**Background**

We pick fruit under contract for greenhouse growers, and we maintain our own machines. Bunches of cherry tomatoes are still cut by hand, and pickers are hard to find in the main season. We need a self-driving picking robot with one arm, which finds a ripe bunch, cuts its stalk and lays the bunch in a bin. We will put 50 a year to work.

**Goals**

- Pick bunches of up to 0.8 kg with stalks up to 6 mm thick, without dropping them if power fails.
- Reach stalks from 0.8 to 1.6 m above the floor, 0.6 m to either side of the robot's centre line.
- Carry our 460 x 284 x 100 mm bin with 80 N of fruit. It must lift out by hand.
- Drive at 1 m/s, and work 4 hours on a charge at an average draw of 400 W.
- Let our own mechanics change a failed arm drive from a small stock of spares.

**Constraints**

- Aisles are 1.2 m wide and headlands 2.0 m deep. The robot may be at most 900 mm wide and 1,500 mm long, and must turn round within the headland.
- Floors are concrete and firm soil. Pipes between the wheels need 100 mm of ground clearance.
- Mass at most 220 kg, for our van's lift.
- The arm ends in an ISO 9409-1-50-4-M6 flange rated for 5 kg, tool and fruit together, as we will fit other tools later.
- Our chargers are 48 V. The battery must come out at the side without lifting the robot.
- The air is humid and up to 35 °C, with sap, dust and dripping water. The robot isn't hosed down.
- People share the aisles. The robot must stop for them in both directions of travel, and have an emergency stop.
- Cost to build: at most 40,000 dollars each at this volume.

# The design

## What the aisle asks of the robot

The crop stands 0.6 m from the centre line on both sides. The stalk hangs roughly upright, so the tool comes in level and closes sideways. It must follow stalks that lean, which takes three directions of position and three of angle.

A lifting column with a flat-swinging arm would cover the height, but needs 0.8 m of travel above the deck and can't tilt to a leaning stalk. A six-axis arm does both.

## Four driven wheels and no steering gear

Steered wheels would scrub less. But a tyre 350 mm across and 160 wide sweeps a circle of 385 mm. Two abreast take 770 of the 900 mm allowed, and leave 130 mm between them, less than the 184 mm depth of one wheel drive. Two driven wheels with castors are cheaper, but castors sink into soil.

So all four wheels are driven and the robot skids round. That means four equal drives and no steering parts, which also serves the cost aim. The track is 624 mm and the wheelbase 650.

Skidding costs torque. With a full bin each wheel carries about 461 N. On grippy concrete, with a friction of 0.9 and 901 mm between diagonally opposite wheels, it needs 461 x 0.9 x 650/901 x 0.175 = 52 N m. The 50:1 gearmotors give 55 N m rated and 80 peak, and the peak covers a wheel that carries up to 80/52 = 1.5 times its share.

Each wheel has its own 25 mm axle of 42CrMo4 in two 6005 bearings, so little of the wheel load reaches the gearhead's own bearings. The housings are turned from 6061.

## A chassis that carries the arm, and a shell that doesn't

The chassis is welded from laser-cut S235: 4 mm sides, a 3 mm floor and folded 2 mm pans. The battery lies between the axles. It is 244 mm wide, in a 300 mm gap between the tyres, and slides out on either side.

The arm stands on a 12 mm plate. Two 4 mm uprights lead its load through six M8 screws into the chassis bars. If it stood on the deck, 1.5 mm sheet would flex under every move. The shell is left with controls, sensors, fans, bin and bumpers.

Moulded panels would look smoother, but their tools would have to be paid for by 50 sets a year. Folded DC01 sheet needs none, and the cost aim decides for it.

## The arm's length and torque

The links are 400 and 330 mm, with the shoulder axis 982 mm above the floor. From the second wrist axis to the blade is 317 mm, so that axis stands 0.28 m from the centre line when the tool cuts at 0.6 m. For the highest stalk, the first wrist axis is then about 0.55 m from the shoulder, of 0.73 available. For the lowest it is 0.25 m, which folds the elbow by about 141° of its 160°.

For the worst load I take 5 kg centred 100 mm beyond the flange, 0.96 m from the shoulder. With estimated link masses:

- Shoulder: (5.4 x 0.20 + 2.6 x 0.60 + 1.2 x 0.75 + 1.2 x 0.86 + 5 x 0.96) x 9.81 = 92 N m. The elbow carries less. The base axis is upright and only accelerates the arm.
- First wrist axis: (5 x 0.23 + 1.2 x 0.03 + 1.2 x 0.13) x 9.81 = 13 N m. With the picking tool level and a bunch in it, (3.1 x 0.17 + 0.8 x 0.32) x 9.81 = 7.7 N m. When the tool is tilted, the 128 mm between the first and last wrist axes adds to the lever and brings this to about 10.
- Second wrist axis: 5 x 0.19 x 9.81 = 9.3 N m. The last axis turns the load about its own line.

The stretched arm shifts the robot's centre of mass by 9.4 kg m / 180 kg = 52 mm, against a half track of 312.

## Six joints from two cartridges

A planetary gear with 5 arc minutes of play would let the tool wander 1.4 mm at 0.96 m from one joint alone. Strain wave gears of 100:1 avoid that.

With the gear's outer ring as the output, the ratio is 101. At 75% efficiency the large motor gives 1.5 N m x 101 x 0.75 = 113.6 N m, rated as 113, and 157 at peak. The small joint is limited by its gear to 10 N m, with 36 at peak. A crossed roller bearing takes thrust, side load and tilt in one ring. The large brake holds 2 x 101 = 202 N m and the small one 0.4 x 101 = 40, both above the loads.

Motor, gear, brake, encoders and drive board form one cartridge, 106 mm across for the first three axes and 75 mm for the wrist. Two sizes of spare therefore cover all six joints, apart from the lead soldered to each, whose length and end depend on its place. Cases are turned from 6061, hubs from 7075, and shafts from 42CrMo4.

The links are sand-cast in A356 with walls of mostly 3.5 to 5 mm, and milled at their seats. Milling them from solid would turn most of each block into chips, and a die for pressure casting wouldn't pay at 50 sets. Both wrist housings are the same casting. Caps are printed in PA12, and the long covers are vacuum-formed in ASA. All close on foam tape.

## Hold the stalk before cutting it

A gripper with separate shears needs two drives. Here one braked gearmotor turns an 18-tooth pinion between two racks, and each jaw moves 12 mm.

A rubber-faced pad stands 1 mm before the blade, so the stalk is pinched first. The pad can give way by 10 mm. Closing uses 3 of these without a stalk, which leaves 7 mm for the stalk. Two springs press with 14 to 30 N.

At the racks 4 N m / 9 mm / 2 = 222 N is available per jaw. About 100 N should remain after slide friction, an estimate still to be tested. When power fails, the brake keeps the jaws shut.

Sliders and blade are hardened 420 steel, and the jaws 304. The slide base is anodised 6061.

## Power, cables and stopping

The battery holds 48 V x 40 Ah = 1,920 Wh, and 4 hours at 400 W take 1,600.

Arm power and data run through the hollow joints from board to board. The wrist camera's lead doesn't fit there and runs outside in a 20 mm conduit, with slack at each joint. It narrows the arm's range and can catch on leaves. Both stay open: the joint limits must be set by its slack, and its loops need guides.

A laser scanner and a pressure-sensitive edge at each end, and the stop button, act on a safety relay. It opens two contactors in series, and all brakes close.

## Assembly and service

Chassis and wheel drives come first, then rails, floor, inner frame and electronics. The shell is lowered over them, and scanners and bumpers go on its ends. The arm is built on the bench and bolted down through the deck. Bin holder, hood, side panels and tool follow, and the battery goes in near the end.

A cartridge comes out after the piece on its output is unscrewed. Its bonded parts are renewed together with the piece that carries them.

## Check against the brief

The changes called for below aren't in the model yet: it still has the wrist gears rated at 10 N m, no battery trolley, and no safeguard for people beside the robot.

- **Width and length:** met, 784 of 900 and 1,360 of 1,500 mm.
- **Turning in the headland:** met for room with the arm folded in; the bumper corners sweep about 1.5 of 2.0 m. The torque, 52 of 55 N m on an assumed friction, must be measured on concrete and soil; more needs stronger gearmotors.
- **Ground clearance:** 112 mm unloaded, against 100. The tyres' squash and sinking must be measured; if they exceed 12 mm, the pans and the chassis sides' lower edges must be raised.
- **Mass:** 180 kg estimated; to be weighed.
- **Picking zone:** both height limits lie within the arm's reach; paths clear of body and crop are to be tested.
- **Stalk and bunch:** 7 mm of room for 6 mm stalks, so the size is met; clean cutting and a firm hold on the cut stalk, also without power, are to be tested.
- **5 kg at the flange:** its four M6 threads lie on 50 mm, as asked. The load is met at the shoulder, 92 of 113 N m. To be tested at the second wrist axis, where 9.3 of 10 N m, before the wrist's own weight, leaves hardly any margin. Missed as a lasting load at the first wrist axis, which needs 13 N m at full stretch against 10 rated and 36 peak. Picking takes 7.7 with the tool level, and about 10 at the worst tilt, which leaves no margin. Before release, the wrist cartridge must get the next larger strain wave gear, rated above 13 N m; its motor already gives 0.28 x 101 x 0.75 = 21. The larger gear's ring is about 60 mm across and doesn't fit within the 58 mm spigot of the present case, so the case, the wrist housings and the forearm's outer end have to be worked out anew. This makes the wrist wider and heavier, which adds to the load on every axis before it, so the shoulder's 92 N m must be checked again.
- **Bin:** met for size; it rests loose in its holder, with 37 mm at each end for the hands. The 80 N load is to be tested.
- **Speed:** 330°/s on a 175 mm radius gives 1.01 m/s, but a loaded tyre rolls on a slightly smaller radius, so this is to be tested; if it falls below 1 m/s, the gearmotors must run faster at the same torque.
- **Four hours:** met on paper with 83% of a new battery; to be tested. Once ageing has taken a sixth, the pack must be renewed.
- **48 V charging:** not shown; the buyer has yet to say whether the chargers suit lithium iron phosphate and the socket's 15 A.
- **Battery change:** met without lifting, but the pack weighs 19 kg and its four screws are reached from below. So that nobody lifts it out at arm's length, each robot is to be supplied with a low trolley onto which it slides between the tyres. The trolley's top is 450 mm long and 270 wide, for the 300 mm gap, with a low rim along each side. Threaded castor stems set it level with the chassis floor, at most 193 mm up, and two of the castors have brakes.
- **Spare drives:** two cartridge sizes keep the stock small, but each spare needs the lead for its joint; a change by the mechanics is to be tested.
- **Drips, dust and 35 °C:** to be tested.
- **Stopping for people:** sensors face both ways, and a stop button is fitted; to be tested. The arm and blade work outside the scanners' fields, so people beside the robot still need a safeguard.
- **Cost:** not costed; it must be priced against the 40,000 dollars before release. Folded sheet, sand castings, equal wheel drives and repeated cartridges serve it.

design.py (build123d, millimetres) builds the pieces and their assembly, and ends with product, the parts list, where each made piece names the folder of its shop programs. Its other words: bodies: what moves as one, the first standing still; joins: how the copies of a body hold; joints: a tree, each at 0 in the pose drawn; stops: copies that meet at the end of a range; couples: gears, screws, belts and cables; followers: pushed along until they touch; rolls: how it runs on the floor; springs: their two ends; cables: drawn only; order: each copy with the way it comes from, and how far; show: about six seconds of the product at work; along: threaded on before the wire is fixed; carries: the load of its use; yearly: how many are made in a year; spec: the ratings, loads, sizes and flows of such a product; drives: what moves each axis; tools: tool points with their payload; tolerances: datums, sizes and fits that matter, by piece. Part 1 of 5:

FILE: design.py
"""Greenhouse fruit picking robot: skid-steered base, six-axis collaborative arm, cut-and-hold tool."""

import math
from collections import defaultdict
from dataclasses import dataclass
from functools import cache

from build123d import *


# Threads: pitch, tap drill, clearance hole
PITCH = {3: 0.5, 4: 0.7, 5: 0.8, 6: 1, 8: 1.25, 10: 1.5, 16: 2, 20: 2.5}
CORE = {3: 2.5, 4: 3.3, 5: 4.2, 6: 5, 8: 6.8, 10: 8.5}
CLEAR = {3: 3.4, 4: 4.5, 5: 5.5, 6: 6.6, 8: 9, 10: 11}
CLINCH = {4: (5.4, 7.9, 2), 6: (8.7, 11, 4)}  # shank, body, height
WELD_NUT, RIVET_NUT = (10.5, 14, 6.5), (9, 12, 3)  # M8 to DIN 929: pilot, flats, height; M6: shank, length, start of the thread
SLIP, GRIP, SEAT, BOND = 0.02, 0.01, 0.005, 0.025  # on the radius: pilot's play, press fit, k6 under a bearing, glue line

# Wheels; z runs outward along the axle from the chassis side
AXLE_X, TYRE_R, TYRE_WIDTH, TYRE_MID = 325, 175, 160, 107
TREAD_DEPTH, TREAD_PITCHES = 5, 36
RIM_R, BEAD_R, WELL_R, RIM_HALF, RIM_SHEET = 92, 76, 67, 63, 2
HUB_BACK, HUB_FACE, HUB_R, HUB_FLANGE, HUB_PILOT_R, RIM_DISC = 66, 112, 62, 12, 32, 4
STUD_R, CAP_SCREW_R, CAP_HEIGHT, WHEEL_TURN = 50, 24, 26, 75
AXLE_R, COLLAR_R, AXLE_END, AXLE_NECK, AXLE_TIP = 12.5, 16, -74, 107, 135
HUB_WASHER, WASHER_SEAT, WASHER_ROOM_R = (17, 40, 6), AXLE_NECK + 0.5, 20.5  # DIN 7349
AXLE_BEARING, AXLE_SEATS, AXLE_FLOAT = (25, 47, 12), (0, 42), 0.1  # 6005; each outer ring stands clear of its shoulder
HOUSING_LENGTH, HOUSING_FLANGE_R, HOUSING_FLANGE, HOUSING_R, HOUSING_PILOT_R = 62, 57, 10, 31, 30
GEARHEAD, MOTOR_OFFSET, GEARHEAD_BOLT_R = (104, 217, 70), 110, 47
GEARHEAD_SCREWS = [(-25, 152), (25, 152)]
KEY, KEY_DEPTH, KEY_AT = (8, 7, 36), 4, (-40, 88)  # DIN 6885 A

# Chassis; x and z of the product
CHASSIS_Y, CHASSIS_SIDE, CHASSIS_TOP, CHASSIS_FLOOR, FLOOR_PLATE, PAN = 205, 4, 368.5, 190, 3, 2
BAY_X, KEEL_Z = 255, 112
FRONT_PAN = [(BAY_X, CHASSIS_FLOOR + FLOOR_PLATE), (BAY_X, KEEL_Z), (388, KEEL_Z), (478, 285), (478, CHASSIS_TOP)]
REAR_PAN = [(-416, CHASSIS_TOP), (-416, 300), (-388, KEEL_Z), (-BAY_X, KEEL_Z), (-BAY_X, CHASSIS_FLOOR + FLOOR_PLATE)]
DOOR, DOOR_Z, DOOR_WINDOW, DOOR_LIP = (330, 164, 2), 272, (256, 152), (225, 14)
DOOR_BOLTS = [(x, z) for x in (-150, 150) for z in (222, 322)]
SIDE_SCREWS = [(-243, 308), (172, 292), (438, 331)]  # they close spare threads
BATTERY, BATTERY_OUTLET = (244, 360, 112), (44, 15, 24)  # low enough to slide out under the skirt
BATTERY_SCREWS, BATTERY_OUTLET_AT = [(x, y) for x in (-90, 90) for y in (-150, 150)], (0, -(BATTERY[1] + BATTERY_OUTLET[1]) / 2, 80)
DRIVER_X = 167  # wheel drivers
TOP_BAR = (30, 12)
SKIRT_Y = 245
SKIRT = [(-425, 356), (-408, 352), (40, 341), (86, 335), (128, 309), (131, 343), (290, 356)]
SKIRT_SLOT, SKIRT_SLOTS = (17, 3), [(27, 352), (27, 361)]
COVER_X = (-425, 480)
RAIL, RAIL_LENGTH, RAIL_PITCH, RAIL_PLUG = (40, 20, 3), 550, 228, 4
RAIL_XS = [k * RAIL_PITCH for k in range(-2, 3)]
FRAME_BOLT_Y, RAIL_SCREW_Y = 128, 256
RAIL_SLEEVE = (9, 16, RAIL[1] - RAIL[2])  # takes the frame bolts' squeeze off the tube
TRUNKS, TRUNK_D = [(-125, -180), (170, -180), (-170, 180)], 36  # cable ways from chassis to body

# Body; z counts from its lower edge
BODY_Z, BODY_X, BODY_Y, DECK, KNEE, BROW_X = 390, 475, 275, 295, 165, 250
SKIN, LEDGE, BODY_FLOOR, RETURN = 1.5, 2, 2, 38
INNER_Y = BODY_Y - SKIN - LEDGE
SHELF, RISER_X = 250, -258
SLOPE = math.degrees(math.atan2(DECK - KNEE, BODY_X - BROW_X))
OUTLINE = [(-BODY_X, 0), (BODY_X, 0), (BODY_X, KNEE), (BROW_X, DECK), (-BODY_X, DECK)]
PANEL_MARGIN, PANEL_GAP, LEDGE_WIDTH, RAIL_NOTCH = 17, 1, 42, (12, 3)
SILL = (500, 28, 20, 3)  # the angle by which a side wall is screwed to the three middle rails: length, foot, height, sheet
PANEL_SCREWS = [*[(x, 29) for x in (-446, -223, 0, 223, 446)], *[(x, 266) for x in (-446, -223, 0, 223)], (446, 122)]
VENT_AT, VENT, VENT_SLATS = (-367, 148), (116, 10), 11
FAN, FAN_PITCH, FAN_GUARD = (92, 25), 82.5, 0.5
ARM_HOLE_R, LAMP_AT, PANEL_HOLE = 88, (183, -170), 22.3
SCREEN, SCREEN_AT, SCREEN_CUTOUT, SCREEN_SCREWS = (186, 250, 6), 128, (160, 224), (174, 200)  # along the slope from the brow, and across
SCREEN_GLASS = (150, 220, 1)
STOP_AT, KEY_SWITCH_AT = (150, -180), (85, -195)
BUTTONS_AT = [(77, 205), (134, 205), (191, 205)]
SOCKET_AT, ISOLATOR_AT = (-110, 32), (110, 32)  # front wall: y, z
PLINTH_X, PLINTH_Y, PLINTH_HEIGHT = (-78, 245), 112, 20
PLINTH_SCREWS = [(230, -80), (230, 0), (230, 80), (60, -92), (60, 92)]
HOOD_X, HOOD_TOP, HOOD_BASE_Y, HOOD_TOP_Y, HOOD_FOOT_Y = (-236, -80), 152, 122, 98, 156
HOOD_MID = sum(HOOD_X) / 2
HOOD_SCREWS = [(HOOD_MID + x, y) for x in (-42, 42) for y in (-140, 140)]
HOOD_LEAN = math.degrees(math.atan2(HOOD_BASE_Y - HOOD_TOP_Y, HOOD_TOP))
ROW_CAMERA, ROW_CAMERA_DROP, CAMERA_SCREW_PITCH = (98, 28, 25), 27, 45
HOLDER_Y, HOLDER_BACK, HOLDER_CORNER, HOLDER_RIM, HOLDER_WAIST = 268.5, -570, (48, 36), 402, 300
HOLDER_TOE_X, HOLDER_CHEEK = -520, [(-508, 243), (-477, 225)]
HOLDER_SCREWS = [(x, y) for x in (-440, -300) for y in (-245, 245)]
GUSSET_Y, GUSSET, GUSSET_SCREWS = 246, (38, 55, 22), (17, 41)
BIN_TOP, BIN_BASE, BIN_HEIGHT, BIN_WALL, BIN_X = (284, 460), (218, 400), 100, 2.5, -407
BRACKET_TOP, BRACKET_REACH, BRACKET_Y, BRACKET_ROOT, BRACKET_TIP, BRACKET_SHEET, BUMPER_SHEET = 132, 130, 108, 70, 28, 2, 3
STIFFENER, STIFFENER_YS, STIFFENER_GAP = (28, 15, 2), (-80, 80), 5  # channels behind the end walls, from fold to fold
BRACKET_SCREW_ZS = (BRACKET_TOP - 20, BRACKET_TOP - 54)
BRACKET_SCREWS = [(y, z) for y in STIFFENER_YS for z in BRACKET_SCREW_ZS]
BUMPER_TUBE, BUMPER_EDGE, BUMPER_STRAIGHT, BUMPER_BEND, BUMPER_SWEEP, BUMPER_END = (25, 2), (50, 34), 235, 150, 18, 85
BUMPER_DROP, BUMPER_SCREW_YS, BUMPER_PLUG = 15, (-200, -70, 70, 200), 3
BUMPER_SLEEVE = (6, 10, BUMPER_TUBE[0] - BUMPER_TUBE[1])
SCANNER, SCANNER_X, SCANNER_TOP = (60, 60, 48), 90, 38
SCANNER_WALL_SCREWS, SCANNER_SCREWS = [(-20, 18), (20, 18)], [(0, -22), (0, 22)]
WALL_GLAND = (0, 52)  # leads of scanner and bumper

# Inner frame and what it carries
UPRIGHT_X, UPRIGHT_Y, UPRIGHT_FOOT, FRAME_SHEET, ARM_PLATE = 245, 104, 42, 4, (220, 220, 12)
ARM_Z, DECK_GASKET, GASKET_GRIP = 680, 5, 1  # the deck squeezes the foam by 30%; its holes are tight on foot and fitting
FRAME_HEIGHT = ARM_Z - ARM_PLATE[2] - BODY_Z - BODY_FLOOR
FRAME_WINDOW, FRAME_WINDOW_Z = 44, 125
CONTACTOR = (80, 56, 68)
UNITS = {  # side, x, z, length, width, height
    "Arm controller": (-1, -135, 175, 200, 120, 55), "Safety relay": (-1, -185, 58, 110, 45, 75),
    "Contactor": (-1, -80, 58, *CONTACTOR), "Contactor 2": (-1, 10, 58, *CONTACTOR),
    "Charge guard": (-1, 95, 58, 70, 34, 32), "Main fuse": (-1, 185, 58, 90, 34, 32), "Fuse block": (-1, 135, 110, 110, 40, 40),
    "Computer": (1, -135, 165, 200, 140, 60), "Converter": (1, 130, 180, 170, 100, 42), "Release relay": (1, 200, 58, 70, 34, 40),
    "Network switch": (1, 100, 65, 110, 60, 28), "Chassis controller": (1, -110, 52, 130, 60, 30)}
WHEEL_DRIVER = (190, 84, 48)
TERMINALS = (12, 6)  # the plug strip on a unit: width, height
POWER_BOARD, POWER_BOARD_AT, POWER_BOARD_HOLES, POWER_BOARD_LIFT, BOARD = (130, 80), (135, 180), (120, 70), 10, 1.6


@dataclass(frozen=True)
class Size:
    """One size of joint cartridge. z = 0 is its output face, and the motor lies below. All but r and the band"""

    name: str
    r: float  # outside
    roller: tuple  # crossed roller bearing: bore, outside, width
    head: float  # the casting's end face
    pilot_r: float
    ring_screws: tuple  # radius, count, length of the M3 that hold the cartridge in its casting
    link_screws: tuple  # radius, thread, length
    link_flange: float
    spigot_r: float
    dowel: tuple
    hub_flange: float
    spline: tuple  # circular spline: outside radius, width
    spline_screws: tuple  # radius, thread, length
    cup: tuple  # flexspline: radius, underside, radius and thickness of its boss
    cup_screws: tuple  # radius, thread, length, count
    bearing: tuple  # motor shaft: bore, outside, width
    tube: tuple  # outside, wall
    stator: tuple  # outside radius, bore radius, top of the stack, its length, end turns
    rotor_seat_r: float
    tail: tuple  # motor case: radius, rear face
    shield: float
    brake: tuple  # radius, length
    spacer: float
    lead: tuple  # the motor's three cores: radius at which they leave, one core, bore of their sleeve, hole
    board_size: tuple  # drive board: radius, and radius at the foot of its notch for the leads

    roller_foot = property(lambda s: -BAND - s.roller[2])
    hub_foot = property(lambda s: s.roller_foot - 1 - s.hub_flange)
    floor = property(lambda s: s.cup[1] + s.cup[3] - s.cup_screws[2])
    journal_r = property(lambda s: s.bearing[0] / 2)
    pocket_r = property(lambda s: s.bearing[1] / 2 + GRIP)  # the outer rings slide in
    front_bearing = property(lambda s: s.hub_foot + 1.5)
    wave_foot = property(lambda s: s.hub_foot - s.spline[1] - 2)
    rear_bearing = property(lambda s: s.tail[1] + 1 - s.bearing[2])
    shield_back = property(lambda s: s.tail[1] - s.shield)
    shield_screw_r = property(lambda s: (s.tail[0] + s.stator[0]) / 2)
    reader = property(lambda s: s.shield_back - BRAKE_EAR - s.spacer)
    board = property(lambda s: s.reader - READ_HEAD[2])
    rings = property(lambda s: s.reader + READ_CHIP[2] + READ_GAP)
    case_face = property(lambda s: -BAND - NIP)
    link_holes = property(lambda s: ring(s.link_screws[0], 8, 22.5))
    ring_holes = property(lambda s: ring(s.ring_screws[0], s.ring_screws[1], 180 / s.ring_screws[1]))
    clamp_holes = property(lambda s: ring(s.ring_screws[0], 4))
    clock_hole = property(lambda s: ring(s.ring_screws[0], 1, 360 / s.ring_screws[1]))
    cup_dowels = property(lambda s: ring(s.cup_screws[0], 2, 180 / s.cup_screws[3]))
    pad_r = property(lambda s: s.link_screws[0] + s.link_screws[1] + 1)


BAND, CLAMP, CLAMP_COLLAR, NIP = 7, 3, 6, 0.15  # the output bearing stands proud of its case by the nip, so that its ring is always clamped
BRAKE_EAR, BRAKE_HUB, POST_R, DRIVE_BOARD_HOLE, BOARD_NOTCH, NOTCH_CORNER = 3, 9, 24.5, 8, 13, 1
FLAT, LINER = 0.4, 1  # drive flats on the motor shaft; wall of the central tube's liner
WAVE_SPRING, WAVE_ROOM = (2.25, 0.25, 1.8), 1.5  # width, strip, free height; the room that it has behind the front bearing
OUTPUT_RING_R, MOTOR_RING = 13, (14.5, 21)
READ_HEAD, READ_CHIP, READ_GAP = (23.5, 1, 4), (4, 5, 0.9), 0.5  # its plate's radius and thickness, and its height over the drive board
LARGE = Size("Large", 53, (60, 90, 13), -23, 45.5, (48.5, 12, 25), (23, 5, 16), 8, 15, (4, 10), 6, (42.5, 10), (37.5, 4, 16),
             (31, -64, 22, 6), (17, 5, 14, 8), (20, 32, 7), (14, 1), (35, 23, -77, 21, 4), 13, (42, -104), 7.5, (28, 13), 17, (31, 1.8, 4.1, 5.5), (40, 35.5))
SMALL = Size("Small", 37.5, (35, 60, 10), -19, 29, (33, 8, 20), (12.5, 3, 12), 6, 8, (3, 8), 5, (25, 7), (22, 3, 12),
             (18, -51, 14, 5), (11, 3, 10, 6), (12, 21, 5), (8, 1), (22.5, 13.5, -61, 12, 3.5), 8, (28.5, -78), 6, (17.5, 10), 14, (19.5, 1.1, 2.6, 3.4), (28.5, 23.5))

# Arm
FOOT_HEIGHT, SHOULDER_DROP, SHOULDER_BRANCH, UPPER_ARM, FOREARM = 184, 118, 64, 400, 330
WRIST_OFFSET, WRIST_DROP, WRIST_BRANCH, FLANGE_LENGTH = 135, 66, 62, 24
YAW, LEAN, ELBOW, PITCH_BACK = 5, 11, 97.5, 1
FOOT_SKIN = [(74, 0), (73, 42), (69.5, 56), (60.5, 73), (55.5, 94), (54.2, 118), (LARGE.r, FOOT_HEIGHT)]
FOOT_BOLT_R, FOOT_SEAT, FOOT_DOWEL_R, FOOT_RIM = 63, 48, 68, (62, 10)
WALL, WRIST_WALL, END_RING = 4, 3.5, 11  # castings
SEAM, SEAM_TAPE, SEAM_CORNER, CAP_COLLAR = 1, 1.4, 3, 5.4  # spacers and collars keep each cover so far off its casting that the foam tape is squeezed by 30%
SHOULDER_TOP, SHOULDER_SPLIT, SHOULDER_SILL = 54, -12, -61
SHOULDER_CAP_SCREWS = [(y * s, z) for y, z in ((33, 31), (46, -27)) for s in (-1, 1)]
WRIST_TOP, WRIST_RIM, WRIST_SPLIT, WRIST_SILL, WRIST_CORNER, WRIST_CAP_SCREW_R = 55, 46, -10, -24, 8, 33.3
CAP_WALL, CAP_SEAT, WRIST_KNOB = 2.5, 3, (20, 35)
COVER_HEIGHT, COVER_WALL, COVER_FULLNESS, COVER_POST, RIPPLE, RIPPLES = 38, 2.4, 2.6, 28, 0.9, 9
COVER_TAPE = 1.3  # thinner than the caps', as the formed covers are trimmed a tenth long
SPACER_STUDS = {POWER_BOARD_LIFT: 6, SMALL.spacer: 8, LARGE.spacer: 8, COVER_POST: 6}  # by the length of the spacer
ELBOW_FACE = SHOULDER_BRANCH + WRIST_BRANCH - WRIST_OFFSET


@dataclass(frozen=True)
class Link:
    """A cast link with its cover. x runs from joint to joint; z = 0 is the output face of its outer joint."""

    length: float
    rim: float
    ends: tuple  # radii of the barrels at the rim
    waist: float  # by how much each side draws in
    rise: tuple  # height of the bar above the rim: inner end, middle, outer end
    screws: tuple


UPPER = Link(UPPER_ARM, -112, (54.6, 54.6), 4.5, (84, 66, 84), ((75, 31), (200, 30), (325, 31)))
FORE = Link(FOREARM, -85, (54.4, 41), 1.5, (66, 48, 61), ((-5, 33), (105, 30), (250, 25)))

# Tool; z runs outward from the last joint's output face
ISO_R, ISO_RECESS_R, ISO_PIN, SOCKET_Z = 25, 15.75, 6, 14  # ISO 9409-1-50-4-M6
TOOL_R, CAMERA_PLATE, CHANGE_PLATE, CHANGE_SPIGOT = 37.5, 10, 13, (33, 12)
BARREL, MOTOR_PLATE, SLIDE_BASE = 88, (75, 92, 24), (70, 86, 18)
CHANGE_Z = FLANGE_LENGTH + CAMERA_PLATE
BARREL_Z = CHANGE_Z + CHANGE_PLATE
PLATE_Z = BARREL_Z + BARREL
BASE_Z = PLATE_Z + MOTOR_PLATE[2]
TOOL_SCREW_R, TOOL_GLAND_Z, GLAND_RECESS = 29, 42, (56, 26, 2.5)
BASE_DOWELS = [(29, 12), (-29, -12)]
TOOL_MOTOR, TOOL_MOTOR_SCREW_R, TOOL_MOTOR_FLOOR = (36, 90), 14.5, 7
TOOL_SHAFT, CROSS_PIN, CROSS_PIN_DROP, PINION_LIFT = 8, (3, 12), 3.3, 0.5
MODULE, TEETH, FACE, BACKLASH = 1, 18, 8, 0.08  # the teeth of pinion and racks are hardened
PITCH_R = MODULE * TEETH / 2
SLIDER_X, SLIDER_HEIGHT, LUG_X, LUG_HEIGHT, SLIDE_PLAY = 23, 9, 11, 10, 0.025
STROKE, JAW_GAP, JAW, JAW_FOOT = 12, 7.5, (14, 8, 88), 8
JAW_Y, JAW_HEEL, JAW_HEAD = JAW_GAP + STROKE + JAW[1] / 2, 10, (16, 30)  # back of the foot; back and height of the cutting jaw's head
JAW_SCREWS, JAW_DOWELS = [(14, -1), (20, 7)], [(20, -1), (14, 7)]
SLIDER_YS = (-21, JAW_Y + JAW_HEEL)
BLADE, BLADE_Z, BLADE_SCREWS, OVERCUT = (35, 26, 1), 73, (1, 11), 2  # the edge goes so far into the holding jaw
BLADE_EDGE = -(JAW[1] / 2 + 2 * JAW_GAP + OVERCUT)
PAD, PAD_RUBBER, PAD_LEAD = (13, 26, 6), 2, 1  # the sprung pad beside the blade, and how far it stands before the edge
PAD_BACK = BLADE_EDGE - PAD_LEAD + PAD_RUBBER + PAD[2]
PAD_TRAVEL, PAD_X, PAD_PINS = -JAW[1] / 2 - PAD_BACK, (PAD[0] - JAW[0]) / 2, [(0, -8), (0, 8)]
PAD_PIN, PAD_BUSH = (5, JAW_HEAD[0] - PAD_BACK, 4, 5), (7, 10)  # shoulder, its length, thread, its length; outside, length
PAD_SPRING, SPRING_POCKET = (0.8, 9, 8, 28.6), 9.5  # wire, outside, turns, free length: the pair presses with 14 to 30 N
SPRING_SEAT = JAW_HEAD[0] - PAD_BUSH[1]
WRIST_CAMERA, CAMERA_X, CAMERA_POST = (28, 90, 50), 92, (25, 60, 28)
CONDUIT, CONDUIT_AT, ARM_LEAD, ARM_LEAD_AT = 20, (84, 62), 9, (0, -83.5)
CONDUIT_FITTING, CONDUIT_SEAT, PLUG_WAY = (20, 25, 20), 4, 15  # thread, body, height; the bore lets a moulded USB plug through
TOOL_LEAD, TOOL_COUPLING, ARM_COUPLING = 5, (11, 36), (18, 36)
FOOT_SOCKET = (57, 73)  # radius and height of its seat
FOOT_BOSS = (24, 8)  # inside the wall, for the socket's thread: diameter, and depth behind the seat
TIE, TIES = (4.8, 1.2), {UPPER: [(90, -30, -156), (250, 0, -162)], FORE: [(137, -50, -115), (284, -20, -132)]}  # x along the link, y and z of the conduit
SHOULDER_TIE_Z, TIE_HEAD = -85, (7, 8, 8)
# On a drive board: mouth of the supply socket; for each size, mouths of the CAN and motor sockets, and pads of the onward lead
SUPPLY_SOCKET, SUPPLY_PITCH, BRAKE_SOCKET = (11.7, 8.8), 5, (-30, -10)
CAN_SOCKET, MOTOR_SOCKET = {LARGE: (35.5, -4), SMALL: (25.5, -3.3)}, {LARGE: (-23.6, (-3.5, 0, 3.5)), SMALL: (-18, (-5, -3, -1))}
ONWARD_PADS = {LARGE: [(22, -1), (22, 5), (27, 4.6)], SMALL: [(20.8, 2.2), (20.8, 6.8), (24.6, 4)]}
ONWARD_HOLE = {LARGE: 2.15, SMALL: 1.15}
BUS_CORES = {LARGE: (2.3, 2.3, 1.4), SMALL: (1.3, 1.3, 1.4)}  # plus, minus and the CAN pair, in PTFE: 2 and 0.5 mm2
CORE_SLEEVE = {LARGE: 5, SMALL: 2.9}  # bore of the sleeve that grips the three in the board's hole, and spares their solder joints
POWER_INLET, POWER_OUTLETS = (-52, 20), [(-52 + 13 * k, -22) for k in range(9)]


# ---------------------------------------------------------------- sketches and features

UP, DOWN = (Align.CENTER, Align.CENTER, Align.MIN), (Align.CENTER, Align.CENTER, Align.MAX)
FLIP = Rot(180, 0, 0)
STAND = Rot(90, 0, 0)  # a sketch's x and y become x and z
ON_SLOPE = Pos(BROW_X, 0, DECK) * Rot(0, SLOPE, 0)
ON_WALL = Location(Plane((BODY_X, 0, 0), (0, 1, 0), (1, 0, 0)))
ENDS = (Rot(0, 0, 0), Rot(0, 0, 180))


def ring(r, count, first=0):
    return [(r * math.cos(a), r * math.sin(a)) for a in (math.radians(first + 360 * k / count) for k in range(count))]


def corners(x, y):
    return [(a * x / 2, b * y / 2) for a in (-1, 1) for b in (-1, 1)]


def flipped(spots):
    """The same spots, seen from the other face."""
    return [(x, -y) for x, y in spots]


def top(z):
    return Pos(0, 0, z)


def under(z):
    return Pos(0, 0, z) * FLIP


def radial(turn, r, z):
    return Rot(0, 0, turn) * Pos(r, 0, z) * Rot(0, 90, 0)


def outline(points):
    return Face(Wire.make_polygon([Vector(*p) for p in points]))


def broken(points):
    """A closed profile in which each corner that has a third number is chamfered by it."""
    out = []
    for before, here, after in zip(points[-1:] + points, points, points[1:] + points[:1]):
        at = Vector(*here[:2])
        out += [tuple(at + (Vector(*p[:2]) - at).normalized() * here[2])[:2] for p in (before, after)] if len(here) > 2 else [here]
    return out


def section(points):
    """Half the section of a round piece, from points (radius, z)."""
    return outline([(r, 0, z) for r, z in broken(points)])


def sleeve(inner, outer, low, high, edge=0):
    return [(r, z, edge) if edge else (r, z) for r, z in ((inner, high), (outer, high), (outer, low), (inner, low))]


def fold(points, t, r=None):
    """The section of a bent sheet: the points follow one face, the metal lies to their left, r is the inside radius."""
    r, points = r or t, [Vector(*p) for p in points]
    ways = [(b - a).normalized() for a, b in zip(points, points[1:])]
    left = lambda way: Vector(-way.Y, way.X)
    edges, ends = [], []
    for shift in (0, t):
        at = start = points[0] + left(ways[0]) * shift
        for corner, a, b in zip(points[1:], ways, ways[1:]):
            turn = math.atan2(a.cross(b).Z, a.dot(b))
            reach = (r + t if turn > 0 else r) * math.tan(abs(turn) / 2)
            edges.append(Edge.make_line(at, corner - a * reach + left(a) * shift))
            at = corner + b * reach + left(b) * shift
            edges.append(Edge.make_tangent_arc(edges[-1] @ 1, a, at))
        edges.append(Edge.make_line(at, points[-1] + left(ways[-1]) * shift))
        ends.append((start, edges[-1] @ 1))
    return Face(Wire.combine([*edges, *(Edge.make_line(a, b) for a, b in zip(*ends))])[0])


def bore(d, depth, face, spots=((0, 0),)):
    """Holes into a face, whose z points out of the metal."""
    with Locations(*[face * Pos(*spot) for spot in spots]):
        Cylinder(d / 2, depth, align=DOWN, mode=Mode.SUBTRACT)


def tap(m, depth, face, spots=((0, 0),)):
    """Blind threads, drilled three pitches deeper."""
    bore(m, depth, face, spots)
    bore(CORE[m], depth + 3 * PITCH[m], face, spots)


def post(d, height, face, spots=((0, 0),), mode=Mode.ADD):
    with Locations(*[face * Pos(*spot) for spot in spots]):
        Cylinder(d / 2, height, align=UP, mode=mode)


def block(size, face, r=0, mode=Mode.ADD):
    """A block with round upright corners that stands on a face; a negative height goes into it."""
    with BuildSketch(Plane(face)) as plan:
        RectangleRounded(*size[:2], r) if r else Rectangle(*size[:2])
    extrude(plan.sketch, size[2], mode=mode)


def revolved(points):
    with BuildPart() as p:
        revolve(section(points), Axis.Z)
    return p.part


# ---------------------------------------------------------------- standard parts


@cache
def make_screw(kind, m, length):
    """ISO 4762 cap screw, ISO 7380 button head or ISO 4017 hexagon bolt."""
    r, tip = m / 2, min(0.12 * m, 0.6)
    shank = [(0, -length), (r, -length, tip), (r, 0)]
    with BuildPart() as p:
        if kind == "ISO4017":
            revolve(section([*shank, (0, 0)]), Axis.Z)
            with BuildSketch():
                RegularPolygon({8: 13}[m] / 2, 6, major_radius=False)
            extrude(amount=0.66 * m)
        else:
            head, high, key = {3: 2.75, 4: 3.5, 5: 4.25, 6: 5, 8: 6.5, 10: 8}[m], m, {3: 2.5, 4: 3, 5: 4, 6: 5, 8: 6, 10: 8}[m]
            crown = [(head, 0), (head, high, 0.09 * m)]
            if kind == "ISO7380":
                head, high, key = min(0.95 * m, 5.25), 0.55 * m, {3: 2, 4: 2.5, 5: 3, 6: 4}[m]
                crown = [(head, 0), (head, 0.15 * high), (0.8 * head, 0.62 * high), (0.45 * head, high)]
            revolve(section([*shank, *crown, (0, high)]), Axis.Z)
            with BuildSketch(Plane.XY.offset(high)):
                RegularPolygon(key / 2, 6, major_radius=False)
            extrude(amount=-0.55 * high, mode=Mode.SUBTRACT)
    return p.part


def make_shoulder_screw():
    d, length, m, thread = PAD_PIN
    with BuildPart() as p:
        revolve(section([(0, 4), (4.5, 4, 0.4), (4.5, 0), (d / 2 - GRIP, 0), (d / 2 - GRIP, -length), (m / 2, -length), (m / 2, -length - thread, 0.4), (0, -length - thread)]), Axis.Z)
        with BuildSketch(Plane.XY.offset(4)):
            RegularPolygon(1.25, 6, major_radius=False)
        extrude(amount=-2.2, mode=Mode.SUBTRACT)
    return p.part


def make_lock_nut(m, flats, height, collar):
    with BuildPart() as p:
        with BuildSketch():
            RegularPolygon(flats / 2, 6, major_radius=False)
        extrude(amount=height)
        post(0.9 * flats, collar, top(height))
        Hole(m / 2)
    return p.part


def make_clinch_nut(m):
    shank, body, height = CLINCH[m]
    return revolved([(m / 2, height), (body / 2, height), (body / 2, 0), (shank / 2, 0), (shank / 2, -0.9), (m / 2, -0.9)])


def make_weld_nut():
    pilot, flats, height = WELD_NUT
    with BuildPart() as p:
        with BuildSketch():
            RegularPolygon(flats / 2, 6, major_radius=False)
        extrude(amount=height)
        post(pilot - 0.1, 0.9, under(0))
        Hole(4)
    return p.part


def make_rivet_nut():
    shank, length, plain = RIVET_NUT
    return revolved([(3.4, 0), (shank / 2, 0), (shank / 2, -length, 0.5), (3, -length), (3, -plain), (3.4, -plain)])


def make_ring(inner_d, outer_d, height):
    """Washers, seals, sleeves, standoffs and ring nuts."""
    return revolved(sleeve(inner_d / 2, outer_d / 2, 0, height))


def make_dowel(d, length):
    return revolved([(0, length), (d / 2, length, d / 10), (d / 2, 0, d / 10), (0, 0)])


def make_bearing_ring(size, outer):
    inner_r, outer_r, mid = size[0] / 2, size[1] / 2, size[2] / 2
    split, edge = inner_r + 0.32 * (outer_r - inner_r), outer_r if outer else inner_r
    r, tip = split + 0.25 * outer, split - 0.15 * (outer_r - inner_r) + 0.06 * outer
    return revolved([(edge, size[2]), (r, size[2]), (r, mid + r - tip), (tip, mid), (r, mid - r + tip), (r, 0), (edge, 0)])


def make_spacer(length):
    """Hexagon spacer, M3 male and female."""
    with BuildPart() as p:
        with BuildSketch():
            RegularPolygon(2.5, 6, major_radius=False)
        extrude(amount=length)
        post(3, SPACER_STUDS[length], under(0))
        bore(3, 7, top(length))
    return p.part


def make_key():
    with BuildPart() as p:
        with BuildSketch():
            SlotOverall(KEY[2], KEY[0])
        extrude(amount=KEY[1])
    return p.part


def make_grommet(hole, sheet):
    r = hole / 2
    return revolved([(r - 2, 1.5), (r + 2, 1.5), (r + 2, 0), (r, 0), (r, -sheet), (r + 1, -sheet), (r + 1, -sheet - 1.5), (r - 2, -sheet - 1.5)])


# ---------------------------------------------------------------- chassis

BAY_Y = CHASSIS_Y - CHASSIS_SIDE
GEARHEAD_BOLTS = ring(GEARHEAD_BOLT_R, 4, 45)


def unit_holes(length, width):
    return corners(length - 12, width - 16) if width > 80 else [(x * (length / 2 - 6), 0) for x in (-1, 1)]


def make_chassis_side():
    with BuildPart() as p:
        with BuildSketch() as plate:
            Polygon(*REAR_PAN[:-1], (-BAY_X, CHASSIS_FLOOR), (BAY_X, CHASSIS_FLOOR), *FRONT_PAN[1:], align=None)
            fillet(plate.vertices().filter_by_position(Axis.Y, 0, CHASSIS_TOP - 1), 4)
            with Locations((0, DOOR_Z - 3)):
                RectangleRounded(*DOOR_WINDOW, 4, mode=Mode.SUBTRACT)
        extrude(amount=CHASSIS_SIDE)
        for x in (-AXLE_X, AXLE_X):
            face = Pos(x, TYRE_R, CHASSIS_SIDE)
            bore(2 * HOUSING_PILOT_R + 0.4, CHASSIS_SIDE, face)
            bore(CLEAR[8], CHASSIS_SIDE, face, GEARHEAD_BOLTS)
            bore(CLEAR[5], CHASSIS_SIDE, face, GEARHEAD_SCREWS)
        bore(4, CHASSIS_SIDE, top(CHASSIS_SIDE), SIDE_SCREWS)
        bore(WELD_NUT[0], CHASSIS_SIDE, top(CHASSIS_SIDE), DOOR_BOLTS)
    return p.part


def make_pan(points):
    with BuildPart() as p:
        extrude(STAND * fold(points, PAN), BAY_Y, both=True)
        bore(8, PAN, Pos(math.copysign(AXLE_X, points[0][0]), 0, KEEL_Z + PAN), [(0, -100), (0, 100)])  # drains
    return p.part


def make_front_pan():
    return make_pan(FRONT_PAN)


def make_rear_pan():
    return make_pan(REAR_PAN)


def make_chassis_floor():
    with BuildPart() as p:
        Box(2 * BAY_X, 2 * BAY_Y, FLOOR_PLATE, align=UP)
        bore(CLEAR[6], FLOOR_PLATE, top(FLOOR_PLATE), BATTERY_SCREWS)
        for x in (-DRIVER_X, DRIVER_X):
            bore(CLINCH[4][0], FLOOR_PLATE, Pos(x, 0, FLOOR_PLATE) * Rot(0, 0, 90), unit_holes(*WHEEL_DRIVER[:2]))
    return p.part


def make_top_bar():
    with BuildPart() as p:
        Box(TOP_BAR[0], 2 * BAY_Y, TOP_BAR[1])
        bore(8, TOP_BAR[1], top(TOP_BAR[1] / 2), [(0, -FRAME_BOLT_Y), (0, FRAME_BOLT_Y)])
    return p.part


def make_battery_door():
    """With a lip to hold it by, folded outward between two reliefs."""
    (length, reach), t, edge = DOOR_LIP, DOOR[2], -DOOR[1] / 2
    with BuildPart() as p:
        block(DOOR, top(0), 6)
        block((length + 2 * t, 6 * t, t), Pos(0, edge, 0), mode=Mode.SUBTRACT)
        extrude(Plane.YZ * fold([(edge, reach), (edge, 0), (edge + 3 * t, 0)], t), length / 2, both=True)
        bore(CLEAR[8], t, Pos(0, -DOOR_Z, t), DOOR_BOLTS)
    return p.part


def make_battery():
    with BuildPart() as p:
        block(BATTERY, top(0), 8)
        for y in (-BATTERY[1] / 2, BATTERY[1] / 2):
            block((120, 30, 30), Pos(0, y, 25), 3, Mode.SUBTRACT)  # grips
        block(BATTERY_OUTLET, Pos(BATTERY_OUTLET_AT) * top(-BATTERY_OUTLET[2] / 2))
        bore(6, 12, under(0), BATTERY_SCREWS)
    return p.part


def make_chassis_cover():
    """White top of the chassis, with a shaped skirt down each side; z = 0 is its underside."""
    across = Plane.YZ.offset(SKIRT[0][0])
    depth = CHASSIS_TOP - min(z for _, z in SKIRT) + 1
    edge = [(x, z - CHASSIS_TOP) for x, z in SKIRT]
    with BuildPart() as p:
        extrude(across * fold([(SKIRT_Y, -depth), (SKIRT_Y, SKIN), (-SKIRT_Y, SKIN), (-SKIRT_Y, -depth)], SKIN), SKIRT[-1][0] - SKIRT[0][0], dir=(1, 0, 0))
        extrude(STAND * outline([*edge, (edge[-1][0], 5), (edge[0][0], 5)]), SKIRT_Y + 1, both=True, mode=Mode.INTERSECT)
        block((COVER_X[1] - SKIRT[-1][0], 2 * CHASSIS_Y, SKIN), Pos((COVER_X[1] + SKIRT[-1][0]) / 2, 0, 0))
        bore(CLEAR[8], SKIN, top(SKIN), [(x, y) for x in RAIL_XS[1:-1] for y in (-FRAME_BOLT_Y, FRAME_BOLT_Y)])
        bore(TRUNK_D, SKIN, top(SKIN), TRUNKS)
        with BuildSketch(Plane.XZ):
            with Locations(*[(x, z - CHASSIS_TOP) for x, z in SKIRT_SLOTS]):
                SlotOverall(*SKIRT_SLOT)
        extrude(amount=SKIRT_Y + 1, both=True, mode=Mode.SUBTRACT)
    return p.part


def make_rail():
    w, h, wall = RAIL
    with BuildPart() as p:
        Box(w, RAIL_LENGTH, h)
        Box(w - 2 * wall, RAIL_LENGTH, h - 2 * wall, mode=Mode.SUBTRACT)
        bore(CLEAR[8], h, top(h / 2), [(0, -FRAME_BOLT_Y), (0, FRAME_BOLT_Y)])
        bore(RAIL_SLEEVE[1] + 0.5, wall, top(h / 2), [(0, -FRAME_BOLT_Y), (0, FRAME_BOLT_Y)])
        bore(RIVET_NUT[0], wall, top(h / 2), [(0, -RAIL_SCREW_Y), (0, RAIL_SCREW_Y)])
    return p.part


def make_rail_sleeve():
    return make_ring(*RAIL_SLEEVE)


def make_tube_plug(w, h, wall, head):
    with BuildPart() as p:
        block((w, h, head), top(0), 2)
        block((w - 2 * wall + 0.08, h - 2 * wall + 0.08, -12), top(0), 1)
        block((w - 2 * wall - 4, h - 2 * wall - 4, -12), top(0), 1, Mode.SUBTRACT)
    return p.part


# ---------------------------------------------------------------- wheel drives; z runs outward, y up

KEYWAY_TOP = AXLE_R - KEY_DEPTH + KEY[1] + 0.3


def keyway(low, high):
    block((KEYWAY_TOP, KEY[0], high - low), Pos(KEYWAY_TOP / 2, 0, low), mode=Mode.SUBTRACT)


def make_wheel_motor():
    """Flat hollow-shaft gearhead with its brushless motor, brake and encoder."""
    w, h, depth = GEARHEAD
    with BuildPart() as p:
        block((w, h, -depth), Pos(0, (h - w) / 2, -CHASSIS_SIDE), 14)
        back = -CHASSIS_SIDE - depth
        block((90, 90, -72), Pos(0, MOTOR_OFFSET, back), 10)
        post(76, 42, Pos(0, MOTOR_OFFSET) * under(back - 72))
        bore(2 * COLLAR_R + 0.1, depth, top(-CHASSIS_SIDE))
        bore(2 * COLLAR_R + 24, 20, top(-CHASSIS_SIDE - 25))
        bore(8, 16, top(-CHASSIS_SIDE), GEARHEAD_BOLTS)
        bore(5, 10, top(-CHASSIS_SIDE), GEARHEAD_SCREWS)
    return p.part


def make_wheel_motor_shaft():
    with BuildPart() as p:
        revolve(section(sleeve(AXLE_R, COLLAR_R, AXLE_END - 2, 0)), Axis.Z)
        revolve(section(sleeve(COLLAR_R, COLLAR_R + 11, -CHASSIS_SIDE - 44.9, -CHASSIS_SIDE - 25.1)), Axis.Z)
        keyway(AXLE_END - 2, 0)
    return p.part


SEAT_R, SHOULDER_ZS = AXLE_BEARING[1] / 2 + SEAT, (AXLE_BEARING[2] + AXLE_FLOAT, AXLE_SEATS[1] - AXLE_FLOAT)
AXLE_HOUSING = [(SEAT_R, HOUSING_LENGTH, 0.5), (HOUSING_R, HOUSING_LENGTH, 1), (HOUSING_R, HOUSING_FLANGE), (HOUSING_FLANGE_R, HOUSING_FLANGE, 1),
                (HOUSING_FLANGE_R, 0, 0.5), (HOUSING_PILOT_R, 0), (HOUSING_PILOT_R, -3, 0.5), (SEAT_R, -3, 0.5), (SEAT_R, SHOULDER_ZS[0]),
                (SEAT_R - 3, SHOULDER_ZS[0]), (SEAT_R - 3, SHOULDER_ZS[1]), (SEAT_R, SHOULDER_ZS[1])]
COLLAR_Z = AXLE_SEATS[1] + AXLE_BEARING[2]
AXLE = [(0, AXLE_TIP), (8, AXLE_TIP, 1.5), (8, AXLE_NECK + 4), (6.5, AXLE_NECK + 4), (6.5, AXLE_NECK), (AXLE_R - 0.01, AXLE_NECK, 0.5), (AXLE_R - 0.01, HUB_BACK),
        (COLLAR_R, HUB_BACK, 0.5), (COLLAR_R, COLLAR_Z, 0.5), (AXLE_R + SEAT, COLLAR_Z), (AXLE_R + SEAT, 1), (AXLE_R - 0.01, 0), (AXLE_R - 0.01, AXLE_END, 1), (0, AXLE_END)]
AXLE_SPACER = sleeve(AXLE_R + 0.25, COLLAR_R - 0.5, 0, AXLE_SEATS[1] - AXLE_BEARING[2], 0.3)
WHEEL_HUB = [(AXLE_R, WASHER_SEAT, 0.5), (WASHER_ROOM_R, WASHER_SEAT), (WASHER_ROOM_R, HUB_FACE + 5), (HUB_PILOT_R, HUB_FACE + 5, 1), (HUB_PILOT_R, HUB_FACE),
             (HUB_R, HUB_FACE, 1), (HUB_R, HUB_FACE - HUB_FLANGE, 1), (28, HUB_FACE - HUB_FLANGE), (28, HUB_BACK, 1), (AXLE_R, HUB_BACK, 0.5)]
HUB_CAP = [(0, CAP_HEIGHT - 5), (HUB_PILOT_R, CAP_HEIGHT - 5, 1.5), (HUB_PILOT_R, 0, 0.3), (WASHER_ROOM_R, 0, 0.5), (WASHER_ROOM_R, CAP_HEIGHT - 7),
           (0, CAP_HEIGHT - 7)]
STUDS, CAP_SCREWS = ring(STUD_R, 3), ring(CAP_SCREW_R, 4, 45)


def make_axle_housing():
    with BuildPart() as p:
        revolve(section(AXLE_HOUSING), Axis.Z)
        bore(CLEAR[8], HOUSING_FLANGE, top(HOUSING_FLANGE), GEARHEAD_BOLTS)
    return p.part


def on_keyway(z):
    return Location(Plane((AXLE_R - KEY_DEPTH, 0, z), (0, 0, 1), (1, 0, 0)))


def make_axle():
    with BuildPart() as p:
        revolve(section(AXLE), Axis.Z)
        tap(8, 18, under(AXLE_END))
        with BuildSketch(*[Plane(on_keyway(z)) for z in KEY_AT]):
            SlotOverall(KEY[2], KEY[0])
        extrude(amount=KEY[1], mode=Mode.SUBTRACT)
    return p.part


def make_axle_spacer():
    return revolved(AXLE_SPACER)


def make_wheel_hub():
    with BuildPart() as p:
        revolve(section(WHEEL_HUB), Axis.Z)
        keyway(HUB_BACK, HUB_FACE)
        bore(10, HUB_FLANGE, top(HUB_FACE), STUDS)
        tap(3, 6, top(HUB_FACE + 5), CAP_SCREWS)
    return p.part


def make_hub_cap():
    with BuildPart() as p:
        revolve(section(HUB_CAP), Axis.Z)
        bore(CLEAR[3], CAP_HEIGHT, top(CAP_HEIGHT - 5), CAP_SCREWS)
    return p.part


def make_rim():
    """Pressed rim with a drop centre; z = 0 is the middle of the tyre."""
    half = [(WELL_R, 30), (BEAD_R, 42), (BEAD_R, RIM_HALF), (RIM_R - 4, RIM_HALF), (RIM_R, RIM_HALF + 9)]
    disc = HUB_FACE - TYRE_MID
    with BuildPart() as p:
        revolve(STAND * fold([*[(r, -z) for r, z in half[::-1]], *half], RIM_SHEET), Axis.Z)
        revolve(section(sleeve(HUB_PILOT_R + 0.1, WELL_R - 1, disc, disc + RIM_DISC)), Axis.Z)
        bore(CLEAR[10], RIM_DISC, top(disc + RIM_DISC), STUDS)
        post(8, 24, Rot(0, 0, -60) * Pos(BEAD_R - 5.5, 0, 35) * Rot(0, -30, 0))  # valve
    return p.part


def make_tyre():
    """Turf tyre: a hollow carcass with rows of chevron blocks and ribbed shoulders."""
    base, half, crown = TYRE_R - TREAD_DEPTH, TYRE_WIDTH / 2, 190
    side = [(base - 9, 58), (base - 20, half - 7), (base - 40, half), (RIM_R + 14, half - 5), (RIM_R + 2, RIM_HALF + 5)]
    bead = [side[-1], (RIM_R - 2, RIM_HALF - 1), (BEAD_R + 3, RIM_HALF - 1), (BEAD_R, RIM_HALF - 4), (BEAD_R, 46), (RIM_R, 52), (base - 42, half - 8), (base - 16, 56), (base - 7, 0)]
    chevron = [(-9, -9), (2, -9), (11, 0), (2, 9), (-9, 9), (-9, 5), (-4, 0), (-9, -5)]
    with BuildPart() as p:
        with BuildSketch(Plane.XZ):
            with BuildLine():
                ThreePointArc((side[0][0], -side[0][1]), (base, 0), side[0])
                for s in (1, -1):
                    Spline(*[(r, s * z) for r, z in side])
                    Polyline(*[(r, s * z) for r, z in bead])
            make_face()
        revolve(axis=Axis.Z)
        lug = Solid.extrude(outline([(x * 1.15, y, -3) for x, y in chevron]), (0, 0, TREAD_DEPTH + 2.6))
        rib = Solid.make_box(20, 17, 9, Plane((-10, -8.5, -5.5)))
        blocks = []
        for k in range(TREAD_PITCHES):
            for row in range(-2, 3):
                tilt = row * 6.6
                blocks.append(lug.moved(Rot(0, 0, 360 * (k + row % 2 / 2) / TREAD_PITCHES) * Pos(base - crown, 0, 0) * Rot(0, -tilt, 0)
                                        * Location(Plane((crown, 0, 0), (0, 1, 0), (1, 0, 0)))))
            for s in (1, -1):
                blocks.append(rib.moved(Rot(0, 0, 360 * (k + 0.5) / TREAD_PITCHES) * Pos(base - 12.5, 0, s * 65) * Rot(0, -s * 36, 0)
                                        * Location(Plane((0, 0, 0), (0, 1, 0), (1, 0, 0)))))
        add(blocks)
    return p.part


# ---------------------------------------------------------------- body


def make_unit(length, width, height):
    """A bought electronic unit: a ribbed case on a mounting plate, with a plug strip."""
    with BuildPart() as p:
        block((length, width, 2), top(0), 3)
        block((length - 26, width, height), top(0), 3)
        if width > 80:
            with Locations(top(height)), GridLocations(12, 1, int(length - 40) // 12, 1):
                Box(6, width, 6, align=DOWN, mode=Mode.SUBTRACT)
        block((length - 34, TERMINALS[0], TERMINALS[1] + 6), Pos(0, TERMINALS[0] - width / 2, height - 6))
        bore(CLEAR[4], 2, top(2), unit_holes(length, width))
    return p.part


def make_power_board():
    with BuildPart() as p:
        block((*POWER_BOARD, BOARD), top(0), 3)
        bore(3.2, BOARD, top(BOARD), corners(*POWER_BOARD_HOLES))
    return p.part


def make_body_floor():
    with BuildPart() as p:
        block((2 * (BODY_X - SKIN), 2 * INNER_Y - 1, BODY_FLOOR), top(0), 3)
        face = top(BODY_FLOOR)
        bore(CLEAR[8], BODY_FLOOR, face, [(x, y) for x in RAIL_XS[1:-1] for y in (-FRAME_BOLT_Y, FRAME_BOLT_Y)])
        bore(CLEAR[6], BODY_FLOOR, face, [(x, y) for x in RAIL_XS for y in (-RAIL_SCREW_Y, RAIL_SCREW_Y)])
        bore(TRUNK_D, BODY_FLOOR, face, TRUNKS)
    return p.part


def on_upright(side, x, z):
    """The outer face of an upright, at x and z above the body's floor."""
    return Location(Plane((x, side * UPRIGHT_Y, z), (-side, 0, 0), (0, side, 0)))


def make_upright(side):
    """Carries the arm plate down to the chassis bolts, and the electronics on its outer face."""
    line = [(UPRIGHT_Y - FRAME_SHEET, FRAME_HEIGHT), (UPRIGHT_Y - FRAME_SHEET, 0), (UPRIGHT_Y + UPRIGHT_FOOT, 0)]
    shoulder, neck = FRAME_HEIGHT - 30, ARM_PLATE[0] / 2
    with BuildPart() as p:
        extrude(Plane.YZ * fold([(side * y, z) for y, z in line[::side]], FRAME_SHEET), UPRIGHT_X, both=True)
        for s in (-1, 1):
            notch = [(s * neck, FRAME_HEIGHT), (s * (neck + 30), shoulder), (s * UPRIGHT_X, shoulder), (s * UPRIGHT_X, FRAME_HEIGHT)]
            extrude(STAND * outline(notch), 2 * UPRIGHT_Y, both=True, mode=Mode.SUBTRACT)
        bore(CLEAR[8], FRAME_SHEET, top(FRAME_SHEET), [(x, side * FRAME_BOLT_Y) for x in RAIL_XS[1:-1]])
        bore(FRAME_WINDOW, FRAME_SHEET, on_upright(side, 0, FRAME_WINDOW_Z))
        for at, x, z, length, width, _ in UNITS.values():
            if at == side:
                bore(4, FRAME_SHEET, on_upright(side, x, z), unit_holes(length, width))
        if side < 0:
            bore(3, FRAME_SHEET, on_upright(side, *POWER_BOARD_AT), corners(*POWER_BOARD_HOLES))
    return p.part


def make_near_upright():
    return make_upright(-1)


def make_far_upright():
    return make_upright(1)


def make_cross_plate():
    width = 2 * (UPRIGHT_Y - FRAME_SHEET)
    with BuildPart() as p:
        block((width, FRAME_HEIGHT - 10, FRAME_SHEET), Pos(0, FRAME_HEIGHT / 2 + 5, 0))
        block((width - 70, FRAME_HEIGHT - 100, FRAME_SHEET), Pos(0, FRAME_HEIGHT / 2, 0), 40, Mode.SUBTRACT)
    return p.part


FOOT_BOLTS, FOOT_DOWELS = ring(FOOT_BOLT_R, 4, 45), ring(FOOT_DOWEL_R, 2)


def make_arm_plate():
    with BuildPart() as p:
        block((*ARM_PLATE[:2], -ARM_PLATE[2]), top(0), 6)
        bore(60, ARM_PLATE[2], top(0))
        bore(CONDUIT_FITTING[0], ARM_PLATE[2], top(0), [CONDUIT_AT])
        bore(14, ARM_PLATE[2], top(0), [ARM_LEAD_AT])
        bore(8, ARM_PLATE[2], top(0), FOOT_BOLTS)
        bore(6, ARM_PLATE[2], top(0), FOOT_DOWELS)
    return p.part


def make_deck_gasket():
    """Closed-cell foam between arm plate and deck, which shuts the ring round the foot; drawn free."""
    with BuildPart() as p:
        block((*ARM_PLATE[:2], DECK_GASKET), top(0), 6)
        bore(2 * (FOOT_SKIN[0][0] - GASKET_GRIP), DECK_GASKET, top(DECK_GASKET))
        bore(CONDUIT_FITTING[1] - GASKET_GRIP, DECK_GASKET, top(DECK_GASKET), [CONDUIT_AT])
        bore(ARM_LEAD, DECK_GASKET, top(DECK_GASKET), [ARM_LEAD_AT])
    return p.part


GUSSET_FOOT = [(RISER_X + 24, s * GUSSET_Y) for s in (-1, 1)]

def make_deck():
    """Front wall, screen slope, deck, the step for the bin holder and rear wall, in one sheet."""
    line = [(BODY_X - RETURN, BODY_FLOOR), (BODY_X, BODY_FLOOR), (BODY_X, KNEE), (BROW_X, DECK), (RISER_X, DECK), (RISER_X, SHELF), (-BODY_X, SHELF),
            (-BODY_X, BODY_FLOOR), (RETURN - BODY_X, BODY_FLOOR)]
    with BuildPart() as p:
        extrude(STAND * fold(line, SKIN), INNER_Y, both=True)
        deck = top(DECK)
        bore(2 * ARM_HOLE_R, SKIN, deck)
        bore(CONDUIT_FITTING[1] + 2, SKIN, deck, [CONDUIT_AT])
        bore(PANEL_HOLE, SKIN, deck, [LAMP_AT])
        bore(TRUNK_D, SKIN, deck, [(HOOD_MID, 0)])
        bore(CLINCH[4][0], SKIN, deck, [*HOOD_SCREWS, *GUSSET_FOOT])
        bore(7.1, SKIN, deck, PLINTH_SCREWS)
        bore(CLINCH[4][0], SKIN, top(SHELF), HOLDER_SCREWS)
        block((*SCREEN_CUTOUT, -SKIN), ON_SLOPE * Pos(SCREEN_AT, 0), 4, Mode.SUBTRACT)
        bore(CLEAR[3], SKIN, ON_SLOPE * Pos(SCREEN_AT, 0), corners(*SCREEN_SCREWS))
        bore(PANEL_HOLE, SKIN, ON_SLOPE, [STOP_AT, KEY_SWITCH_AT, *BUTTONS_AT])
        bore(PANEL_HOLE, SKIN, ON_WALL, [SOCKET_AT, ISOLATOR_AT])
        for end in ENDS:
            bore(CLEAR[6], SKIN, end * ON_WALL, BRACKET_SCREWS)
            bore(CLINCH[4][0], SKIN, end * ON_WALL, SCANNER_WALL_SCREWS)
            bore(14, SKIN, end * ON_WALL, [WALL_GLAND])
            bore(CLEAR[6], SKIN, end * top(BODY_FLOOR + SKIN), [(RAIL_XS[-1], y) for y in (-RAIL_SCREW_Y, RAIL_SCREW_Y)])
    return p.part


def make_stiffener(wall):
    """Leads a bumper's load up and down to the folds of an end wall of that height; z = 0 lies against the wall's inside, and y is up."""
    (width, depth, t), low, high = STIFFENER, STIFFENER_GAP + 1, wall - STIFFENER_GAP
    line = [(width / 2, -depth), (width / 2, 0), (-width / 2, 0), (-width / 2, -depth)]
    with BuildPart() as p:
        extrude(Pos(0, low, 0) * STAND * fold(line, t), high - low, dir=(0, 1, 0))
        bore(CLINCH[6][0], t, top(0), [(0, z) for z in BRACKET_SCREW_ZS])
    return p.part


def make_wall_stiffener():
    return make_stiffener(KNEE)


def make_rear_wall_stiffener():
    return make_stiffener(SHELF)


def make_sill():
    """z = 0 is the top of the body's floor."""
    length, foot, height, t = SILL
    with BuildPart() as p:
        extrude(Plane.YZ * fold([(INNER_Y - foot, 0), (INNER_Y, 0), (INNER_Y, height)], t), length / 2, both=True)
        bore(CLEAR[6], t, top(t), [(x, RAIL_SCREW_Y) for x in RAIL_XS[1:-1]])
    return p.part


def side_shape(inset, r):
    with BuildSketch() as shape:
        Polygon(*OUTLINE, align=None)
        if inset:
            offset(amount=-inset, kind=Kind.INTERSECTION)
        fillet(shape.vertices(), r)
        if not inset:  # water leaves the floor over each rail
            with Locations(*[(x, RAIL_NOTCH[1] / 2) for x in RAIL_XS]):
                Rectangle(*RAIL_NOTCH, mode=Mode.SUBTRACT)
    return shape.sketch


def make_side_frame():
    with BuildPart() as p:
        extrude(side_shape(0, 2 * SKIN), SKIN)
        extrude(side_shape(PANEL_MARGIN, 4), SKIN, mode=Mode.SUBTRACT)
    return p.part


def make_panel_ledge():
    with BuildPart() as p:
        extrude(side_shape(0, 2 * SKIN), LEDGE)
        extrude(side_shape(LEDGE_WIDTH, 10), LEDGE, mode=Mode.SUBTRACT)
        bore(CLINCH[4][0], LEDGE, top(LEDGE), PANEL_SCREWS)
    return p.part


def make_side_panel():
    with BuildPart() as p:
        extrude(side_shape(PANEL_MARGIN + PANEL_GAP, 3), SKIN)
        bore(CLEAR[4], SKIN, top(SKIN), PANEL_SCREWS)
        bore(FAN[0] - 4, SKIN, Pos(*VENT_AT, SKIN))
        bore(CLEAR[4], SKIN, Pos(*VENT_AT, SKIN), corners(FAN_PITCH, FAN_PITCH))
    return p.part


def make_vent():
    size, depth = VENT
    step = (size - 12) / VENT_SLATS
    with BuildPart() as p:
        block((size, size, depth - 3), top(0), 3)
        block((size - 8, size - 12, depth), top(0), mode=Mode.SUBTRACT)
        for k in range(VENT_SLATS):
            y = (k - VENT_SLATS / 2) * step
            extrude(Plane.YZ * outline([(y + 1, depth), (y + 4, depth), (y + step + 0.5, 2), (y + step - 2, 2)]), size / 2 - 2, both=True)
        post(9, depth - 0.5, top(0), corners(FAN_PITCH, FAN_PITCH))
        bore(4, depth - 1.4, under(0), corners(FAN_PITCH, FAN_PITCH))
    return p.part
